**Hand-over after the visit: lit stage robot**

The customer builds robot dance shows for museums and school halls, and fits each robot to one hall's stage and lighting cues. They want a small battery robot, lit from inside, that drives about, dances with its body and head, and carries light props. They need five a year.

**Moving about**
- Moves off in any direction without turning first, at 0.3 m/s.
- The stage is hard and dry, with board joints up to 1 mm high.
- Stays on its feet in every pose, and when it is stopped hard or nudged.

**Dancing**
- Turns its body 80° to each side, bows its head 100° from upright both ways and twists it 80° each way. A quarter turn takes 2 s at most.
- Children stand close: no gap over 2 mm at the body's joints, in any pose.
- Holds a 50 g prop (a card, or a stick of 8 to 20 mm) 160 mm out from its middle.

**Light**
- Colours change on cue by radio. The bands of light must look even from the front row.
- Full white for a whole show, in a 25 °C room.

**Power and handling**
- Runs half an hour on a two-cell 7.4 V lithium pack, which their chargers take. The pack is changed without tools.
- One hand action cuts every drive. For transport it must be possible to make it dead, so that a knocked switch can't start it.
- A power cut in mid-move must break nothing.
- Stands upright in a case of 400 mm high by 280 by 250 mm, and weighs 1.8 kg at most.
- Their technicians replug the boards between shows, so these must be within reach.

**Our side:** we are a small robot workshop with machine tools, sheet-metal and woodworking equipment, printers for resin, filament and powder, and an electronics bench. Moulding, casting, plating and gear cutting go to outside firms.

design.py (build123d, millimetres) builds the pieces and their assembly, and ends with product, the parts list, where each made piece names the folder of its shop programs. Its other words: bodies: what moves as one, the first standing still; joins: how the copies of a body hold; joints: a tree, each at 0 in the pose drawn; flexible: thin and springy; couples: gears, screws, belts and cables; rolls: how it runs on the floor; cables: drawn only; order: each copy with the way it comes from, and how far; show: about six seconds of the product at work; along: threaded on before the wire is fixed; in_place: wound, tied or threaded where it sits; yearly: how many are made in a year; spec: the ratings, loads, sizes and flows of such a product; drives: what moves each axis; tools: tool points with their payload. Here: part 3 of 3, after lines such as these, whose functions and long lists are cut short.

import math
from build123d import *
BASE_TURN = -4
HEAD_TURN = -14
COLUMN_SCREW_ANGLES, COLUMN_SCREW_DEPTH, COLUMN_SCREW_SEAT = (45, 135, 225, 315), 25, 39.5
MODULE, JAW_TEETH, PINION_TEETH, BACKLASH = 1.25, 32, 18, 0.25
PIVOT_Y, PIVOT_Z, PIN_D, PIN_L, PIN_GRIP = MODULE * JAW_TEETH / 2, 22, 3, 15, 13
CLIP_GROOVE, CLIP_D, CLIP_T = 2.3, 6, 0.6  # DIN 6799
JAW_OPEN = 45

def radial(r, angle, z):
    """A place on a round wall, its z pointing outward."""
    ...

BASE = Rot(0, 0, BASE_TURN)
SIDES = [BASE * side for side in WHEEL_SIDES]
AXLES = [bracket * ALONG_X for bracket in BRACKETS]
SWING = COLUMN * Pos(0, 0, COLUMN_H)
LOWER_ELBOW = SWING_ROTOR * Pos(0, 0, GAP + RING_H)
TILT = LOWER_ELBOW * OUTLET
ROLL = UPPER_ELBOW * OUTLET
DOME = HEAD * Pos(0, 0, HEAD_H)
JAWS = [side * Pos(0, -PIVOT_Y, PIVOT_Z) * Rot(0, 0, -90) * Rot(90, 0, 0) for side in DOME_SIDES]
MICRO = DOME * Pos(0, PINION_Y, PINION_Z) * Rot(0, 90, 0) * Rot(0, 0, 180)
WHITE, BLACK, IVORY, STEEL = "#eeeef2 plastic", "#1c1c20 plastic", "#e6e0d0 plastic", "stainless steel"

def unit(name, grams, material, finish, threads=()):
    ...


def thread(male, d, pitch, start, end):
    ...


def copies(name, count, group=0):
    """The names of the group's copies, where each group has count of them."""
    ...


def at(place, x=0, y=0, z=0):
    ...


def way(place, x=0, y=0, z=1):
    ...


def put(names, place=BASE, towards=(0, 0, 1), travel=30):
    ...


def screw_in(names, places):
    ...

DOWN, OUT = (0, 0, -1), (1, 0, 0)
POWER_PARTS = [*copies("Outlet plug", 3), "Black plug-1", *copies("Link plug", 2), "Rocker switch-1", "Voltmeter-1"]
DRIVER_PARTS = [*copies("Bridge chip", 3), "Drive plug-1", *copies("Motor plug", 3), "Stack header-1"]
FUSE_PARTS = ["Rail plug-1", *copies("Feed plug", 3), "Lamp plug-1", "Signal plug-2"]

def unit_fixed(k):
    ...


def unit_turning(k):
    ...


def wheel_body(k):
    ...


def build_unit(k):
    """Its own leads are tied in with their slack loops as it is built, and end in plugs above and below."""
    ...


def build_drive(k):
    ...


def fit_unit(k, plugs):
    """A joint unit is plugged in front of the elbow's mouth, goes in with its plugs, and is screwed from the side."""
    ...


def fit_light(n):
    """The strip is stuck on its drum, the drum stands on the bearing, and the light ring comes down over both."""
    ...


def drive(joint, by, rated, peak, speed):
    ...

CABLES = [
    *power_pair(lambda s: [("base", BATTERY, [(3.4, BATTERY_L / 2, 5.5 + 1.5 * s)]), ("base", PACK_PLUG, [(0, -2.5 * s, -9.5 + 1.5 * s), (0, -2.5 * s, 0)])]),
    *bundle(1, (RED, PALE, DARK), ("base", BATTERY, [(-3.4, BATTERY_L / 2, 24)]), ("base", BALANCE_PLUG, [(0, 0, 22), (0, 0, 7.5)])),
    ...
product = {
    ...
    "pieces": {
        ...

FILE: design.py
        "Thumb screw": unit("knurled thumb screw M3x8", 3, "stainless steel 303", STEEL, [thread(True, 3, 0.5, (0, 0, 0), (0, 0, -8))]),
        "Jaw pin": unit(f"grooved clevis pin {PIN_D}x{PIN_L}", 1, "stainless steel 303", STEEL),
        "Pin clip": {"bought": f"DIN6799 {CLIP_GROOVE}", "flexible": True},
        **{name: {"bought": "INSERT M3x4"} for name in ("Deck insert", "Skirt insert")},
        **{name: {"bought": "INSERT M2.5x4"} for name in ("Rotor insert", "Head insert")},
        **{name: {"bought": "CLINCH M3"} for name in ("Upper clinch nut", "Lower clinch nut")},
        **{name: {"bought": size, "finish": STEEL} for size, names in {
            "ISO7380 M3x8": ["Skirt screw", "Bracket screw", "Plate screw"],
            "ISO7380 M3x12": ["Power board screw"],
            "ISO7380 M2.5x5": ["Motor screw"],
            "ISO4762 M2x6": ["Pinion screw"],
            "ISO4762 M3x6": ["Controller screw"],
            "ISO4762 M3x8": ["Horn screw"],
            "ISO4762 M2.5x8": ["Dome screw"],
            "ISO4762 M2.5x12": ["Short link screw"],
            "ISO4762 M2.5x20": ["Long link screw"],
            "ISO4762 M2.5x25": ["Wheel screw"],
            "ISO4026 M3x4": ["Set screw"],
            "TAPPING 2.2x6.5": ["Converter screw", "Column screw", "Retainer screw"],
            "TAPPING 2.2x8": ["Elbow screw", "Frame screw", "Jaw servo screw"],
            "TAPPING 2.9x9.5": ["Servo screw", "Fuse board screw"],
            "TAPPING 2.9x13": ["Foot screw"]}.items() for name in names},
    },
    "bodies": {
        # The battery's plugs, the light plugs and the bus plugs only hang on their leads, and count to the link that they are in
        "base": ["Deck-1"],
        **{f"wheel {k + 1}": wheel_body(k) for k in range(3)},  # each roller also spins freely on its row's wire
        "lower elbow": [*unit_turning(0), "LED drum-1", "Light ring-1", "LED strip-1", "Elbow-1", *copies("Long link screw", 2), *unit_fixed(1), *copies("Elbow screw", 3),
                        *copies("Light plug", 2), "Bus plug-1"],
        "upper elbow": [*unit_turning(1), "Clamp ring-1", "Elbow-2", *copies("Short link screw", 2), *unit_fixed(2), *copies("Elbow screw", 3, 1), "Light plug-3"],
        "head": [*unit_turning(2), "LED drum-2", "Light ring-2", "LED strip-2", "Head cylinder-1", *copies("Long link screw", 2, 1), *copies("Head insert", 2), "Jaw frame-1",
                 *copies("Frame screw", 4), "Jaw servo-1", *copies("Jaw servo screw", 2), *copies("Jaw pin", 2), *copies("Pin clip", 2), *copies("Dome half", 2), *copies("Dome screw", 2),
                 "Light plug-4", "Bus plug-2"],
        "driven jaw": ["Driven jaw-1", "Jaw pad-1"],
        "idle jaw": ["Idle jaw-1", "Jaw pad-2"],
        "pinion": ["Pinion-1", "Jaw horn-1", "Jaw servo shaft-1", "Pinion screw-1"],
    },

    "joins": [
        # The knurled inserts are melted in, not pressed cold, and the screws in metal threads have a nylon locking patch
        *[[name, "Deck-1", "press"] for name in copies("Deck insert", 8)],
        *[[name, f"{host}-{k + 1}", "press"] for piece, host in (("Skirt insert", "Skirt"), ("Rotor insert", "Rotor"), ("Upper clinch nut", "Motor bracket"), ("Lower clinch nut", "Motor bracket"))
          for k in range(3) for name in copies(piece, 2, k)],
        *[[name, "Head cylinder-1", "press"] for name in copies("Head insert", 2)],
        *[[f"Bearing {ring} ring-{n}", f"{host}-{n}", "press"] for ring, host in (("outer", "Joint housing"), ("inner", "Rotor")) for n in (1, 2, 3)],
        *[[name, f"Joint housing-{k + 1}", "glue"] for k in range(3) for name in copies("Bumper", 2, k)],
        ["Jaw pad-1", "Driven jaw-1", "glue"],
        ["Jaw pad-2", "Idle jaw-1", "glue"],
        *[[name, "Bottom plate-1", "glue"] for name in copies("Glide", 3)],
        *[[f"Pin clip-{n}", f"Jaw pin-{n}", "snap"] for n in (1, 2)],
        *[[f"LED strip-{n}", f"LED drum-{n}", "glue"] for n in (1, 2)],
        # A plug and its socket are one piece here, as are the header's halves: only the board's half is soldered, and they pull apart
        *[[name, "Power board-1", "solder"] for name in POWER_PARTS],
        *[[name, "Fuse board-1", "solder"] for name in FUSE_PARTS],
        *[[name, "Driver board-1", "solder"] for name in DRIVER_PARTS],
        *[[name, "Controller-1", "solder"] for name in ("Stack header-1", "Signal plug-1")],
        ["Battery strap-1", "Bottom plate-1", "tie"],  # it closes by hook and loop
    ],
    "joints": [
        *[{"name": f"wheel {k + 1}", "type": "hinge", "on": "base", "moves": f"wheel {k + 1}", "at": at(axle), "axis": way(axle)} for k, axle in enumerate(AXLES)],
        {"name": "swing", "type": "hinge", "on": "base", "moves": "lower elbow", "at": at(SWING), "axis": way(SWING), "range": [-90 + BASE_TURN, 90 + BASE_TURN]},
        {"name": "tilt", "type": "hinge", "on": "lower elbow", "moves": "upper elbow", "at": at(TILT), "axis": way(TILT), "range": [-110, 110]},
        {"name": "head roll", "type": "hinge", "on": "upper elbow", "moves": "head", "at": at(ROLL), "axis": way(ROLL), "range": [-90 - HEAD_TURN, 90 - HEAD_TURN]},
        {"name": "jaws", "type": "hinge", "on": "head", "moves": "driven jaw", "at": at(JAWS[0]), "axis": way(JAWS[0], *DOWN), "range": [0, JAW_OPEN]},
        {"name": "idle jaw", "type": "hinge", "on": "head", "moves": "idle jaw", "at": at(JAWS[1]), "axis": way(JAWS[0], *DOWN)},
        {"name": "pinion", "type": "hinge", "on": "head", "moves": "pinion", "at": at(MICRO), "axis": way(JAWS[0], *DOWN)},
    ],
    "couples": [
        {"follows": "idle jaw", "drive": "jaws", "ratio": -1, "between": ["Idle jaw-1", "Driven jaw-1"]},
        {"follows": "pinion", "drive": "jaws", "ratio": -JAW_TEETH / PINION_TEETH, "between": ["Pinion-1", "Driven jaw-1"]},
    ],
    "drives": [
        *[drive(f"wheel {n}", [f"Gearmotor-{n}", f"Gearmotor shaft-{n}"], 0.1, 0.4, 900) for n in (1, 2, 3)],
        drive("swing", ["Servo-1", "Servo horn-1"], 0.5, 1.5, 90),
        drive("tilt", ["Servo-2", "Servo horn-2"], 0.5, 1.5, 60),
        drive("head roll", ["Servo-3", "Servo horn-3"], 0.5, 1.5, 120),
        drive("jaws", ["Jaw servo-1", "Jaw servo shaft-1"], 0.12, 0.37, 120),
    ],
    # The controller ramps the wheels at 1 m/s2 at most, and they coast when it resets. With the payload held out a wheel lifts from 1.3 m/s2;
    # a glide then lands after 3 degrees, well before the balance point at 7.5, and the robot drops back on its wheels.
    "tools": [{"on": "Driven jaw-1", "at": at(DOME, z=70), "payload_kg": 0.05}],
    "rolls": {"along": way(BASE, 0, 1, 0), "wheels": [[f"wheel {k + 1}", *copies("Omni rollers", 2, k)] for k in range(3)]},
    "cables": CABLES,
    "order": [  # each lead is threaded and plugged before the piece that covers it goes on
        {"put": ["Deck-1"]},
        put(copies("Deck insert", 8)),
        build_unit(0),
        {"group": "column", "steps": [
            {"put": ["Column-1"]},
            put("@joint unit 1", travel=65),
            *screw_in(copies("Column screw", 4), [SWING * radial(0, angle, 0) for angle in COLUMN_SCREW_ANGLES])]},
        put("@column"),
        put(copies("Foot screw", 4), towards=DOWN),
        put(["Servo converter-1", "Light converter-1"], towards=DOWN),
        put(copies("Converter screw", 4), towards=DOWN),
        {"group": "fuse board", "steps": [{"put": ["Fuse board-1"]}, put(FUSE_PARTS, towards=DOWN)]},
        put("@fuse board", towards=DOWN),
        put(copies("Fuse board screw", 4), towards=DOWN),
        {"group": "power board", "steps": [
            {"put": ["Power board-1"]},
            put(POWER_PARTS)]},
        put("Power tray-1", travel=70),
        put("@power board", travel=70),
        put(copies("Power board screw", 4), travel=70),
        put(copies("Low spacer", 4), travel=70),
        {"group": "driver board", "steps": [{"put": ["Driver board-1"]}, put(DRIVER_PARTS)]},
        put("@driver board", travel=70),
        put(copies("High spacer", 4), travel=70),
        put("Battery plug-1", travel=70),
        {"group": "controller", "steps": [{"put": ["Controller-1"]}, put("Signal plug-1", towards=DOWN)]},
        put("@controller", travel=40),
        put(copies("Controller screw", 4), travel=40),
        *[step for k in range(3) for step in (build_drive(k), put(f"@drive {k + 1}", towards=DOWN), put(copies("Bracket screw", 2, k)))],
        {"group": "bottom plate", "steps": [{"put": ["Bottom plate-1"]}, put(copies("Glide", 3), towards=DOWN)]},
        put("@bottom plate", towards=DOWN, travel=45),
        put(copies("Plate screw", 6), towards=DOWN),
        *fit_light(1),
        put("Elbow-1"),
        put(copies("Long link screw", 2), travel=100),
        put("Light plug-1", LOWER_ELBOW, (-0.707, 0, 0.707), 60),
        *fit_unit(1, ["Light plug-2", "Bus plug-1"]),
        put("Clamp ring-1", TILT),
        put("Elbow-2", TILT),
        put(copies("Short link screw", 2), TILT, travel=100),
        *fit_unit(2, "Light plug-3"),
        *fit_light(2),
        {"group": "head cylinder", "steps": [{"put": ["Head cylinder-1"]}, put(copies("Head insert", 2))]},
        put("@head cylinder"),
        put(copies("Long link screw", 2, 1), travel=60),
        {"group": "gripper", "steps": [
            {"put": ["Jaw frame-1"]},
            {"group": "pinion", "steps": [{"put": ["Pinion-1"]}, put("Jaw horn-1", MICRO, DOWN)]},
            put("@pinion", travel=55),
            put(["Jaw servo-1", "Jaw servo shaft-1"], MICRO, DOWN),
            put(copies("Jaw servo screw", 2), MICRO, DOWN),
            put("Pinion screw-1", MICRO),
            {"group": "driven jaw", "steps": [{"put": ["Driven jaw-1"]}, put("Jaw pad-1", DOME, OUT, 10)]},
            put("@driven jaw", DOME, (0, -0.383, 0.924), 40),
            put("Jaw pin-1", DOME, OUT),
            {"group": "idle jaw", "steps": [{"put": ["Idle jaw-1"]}, put("Jaw pad-2", DOME, OUT, 10)]},
            put("@idle jaw", DOME, (0, 1, 0), 50),
            put("Jaw pin-2", DOME, OUT),
            put(copies("Pin clip", 2), travel=10)]},
        put("@gripper", travel=50),
        put(copies("Frame screw", 4), travel=60),
        put(["Light plug-4", "Bus plug-2"], travel=50),
        put(copies("Dome half", 2), travel=90),
        put(copies("Dome screw", 2), travel=45),
        *[step for k in range(3) for step in (
            {"group": f"skirt {k + 1}", "steps": [{"put": [f"Skirt-{k + 1}"]}, put(copies("Skirt insert", 2, k))]},
            put(f"@skirt {k + 1}", SIDES[k] * Rot(0, 0, 60), OUT, 50),
            put([f"Thumb screw-{k + 1}", f"Skirt screw-{k + 1}"], travel=15))],
        put(["Battery-1", "Pack plug-1", "Balance plug-1"], towards=DOWN, travel=45),
        {"put": ["Battery strap-1"], "in_place": "threaded"},
    ],
    "show": [
        {"light": True, "move": {"roll": 120}, "seconds": 0.9},
        {"move": {"swing": 50, "tilt": -60, "head roll": 60, "jaws": JAW_OPEN}, "seconds": 1.6},
        {"move": {"jaws": 5}, "seconds": 0.6},
        {"move": {"swing": -50, "tilt": 15, "head roll": -60}, "seconds": 2},
        {"move": {"roll": 0, "swing": 0, "tilt": 0, "head roll": 0, "jaws": 0}, "seconds": 1},
    ],
    "spec": {"grams": 1400, "volts": 7.4, "watts": 12, "run_hours": 0.5},
}
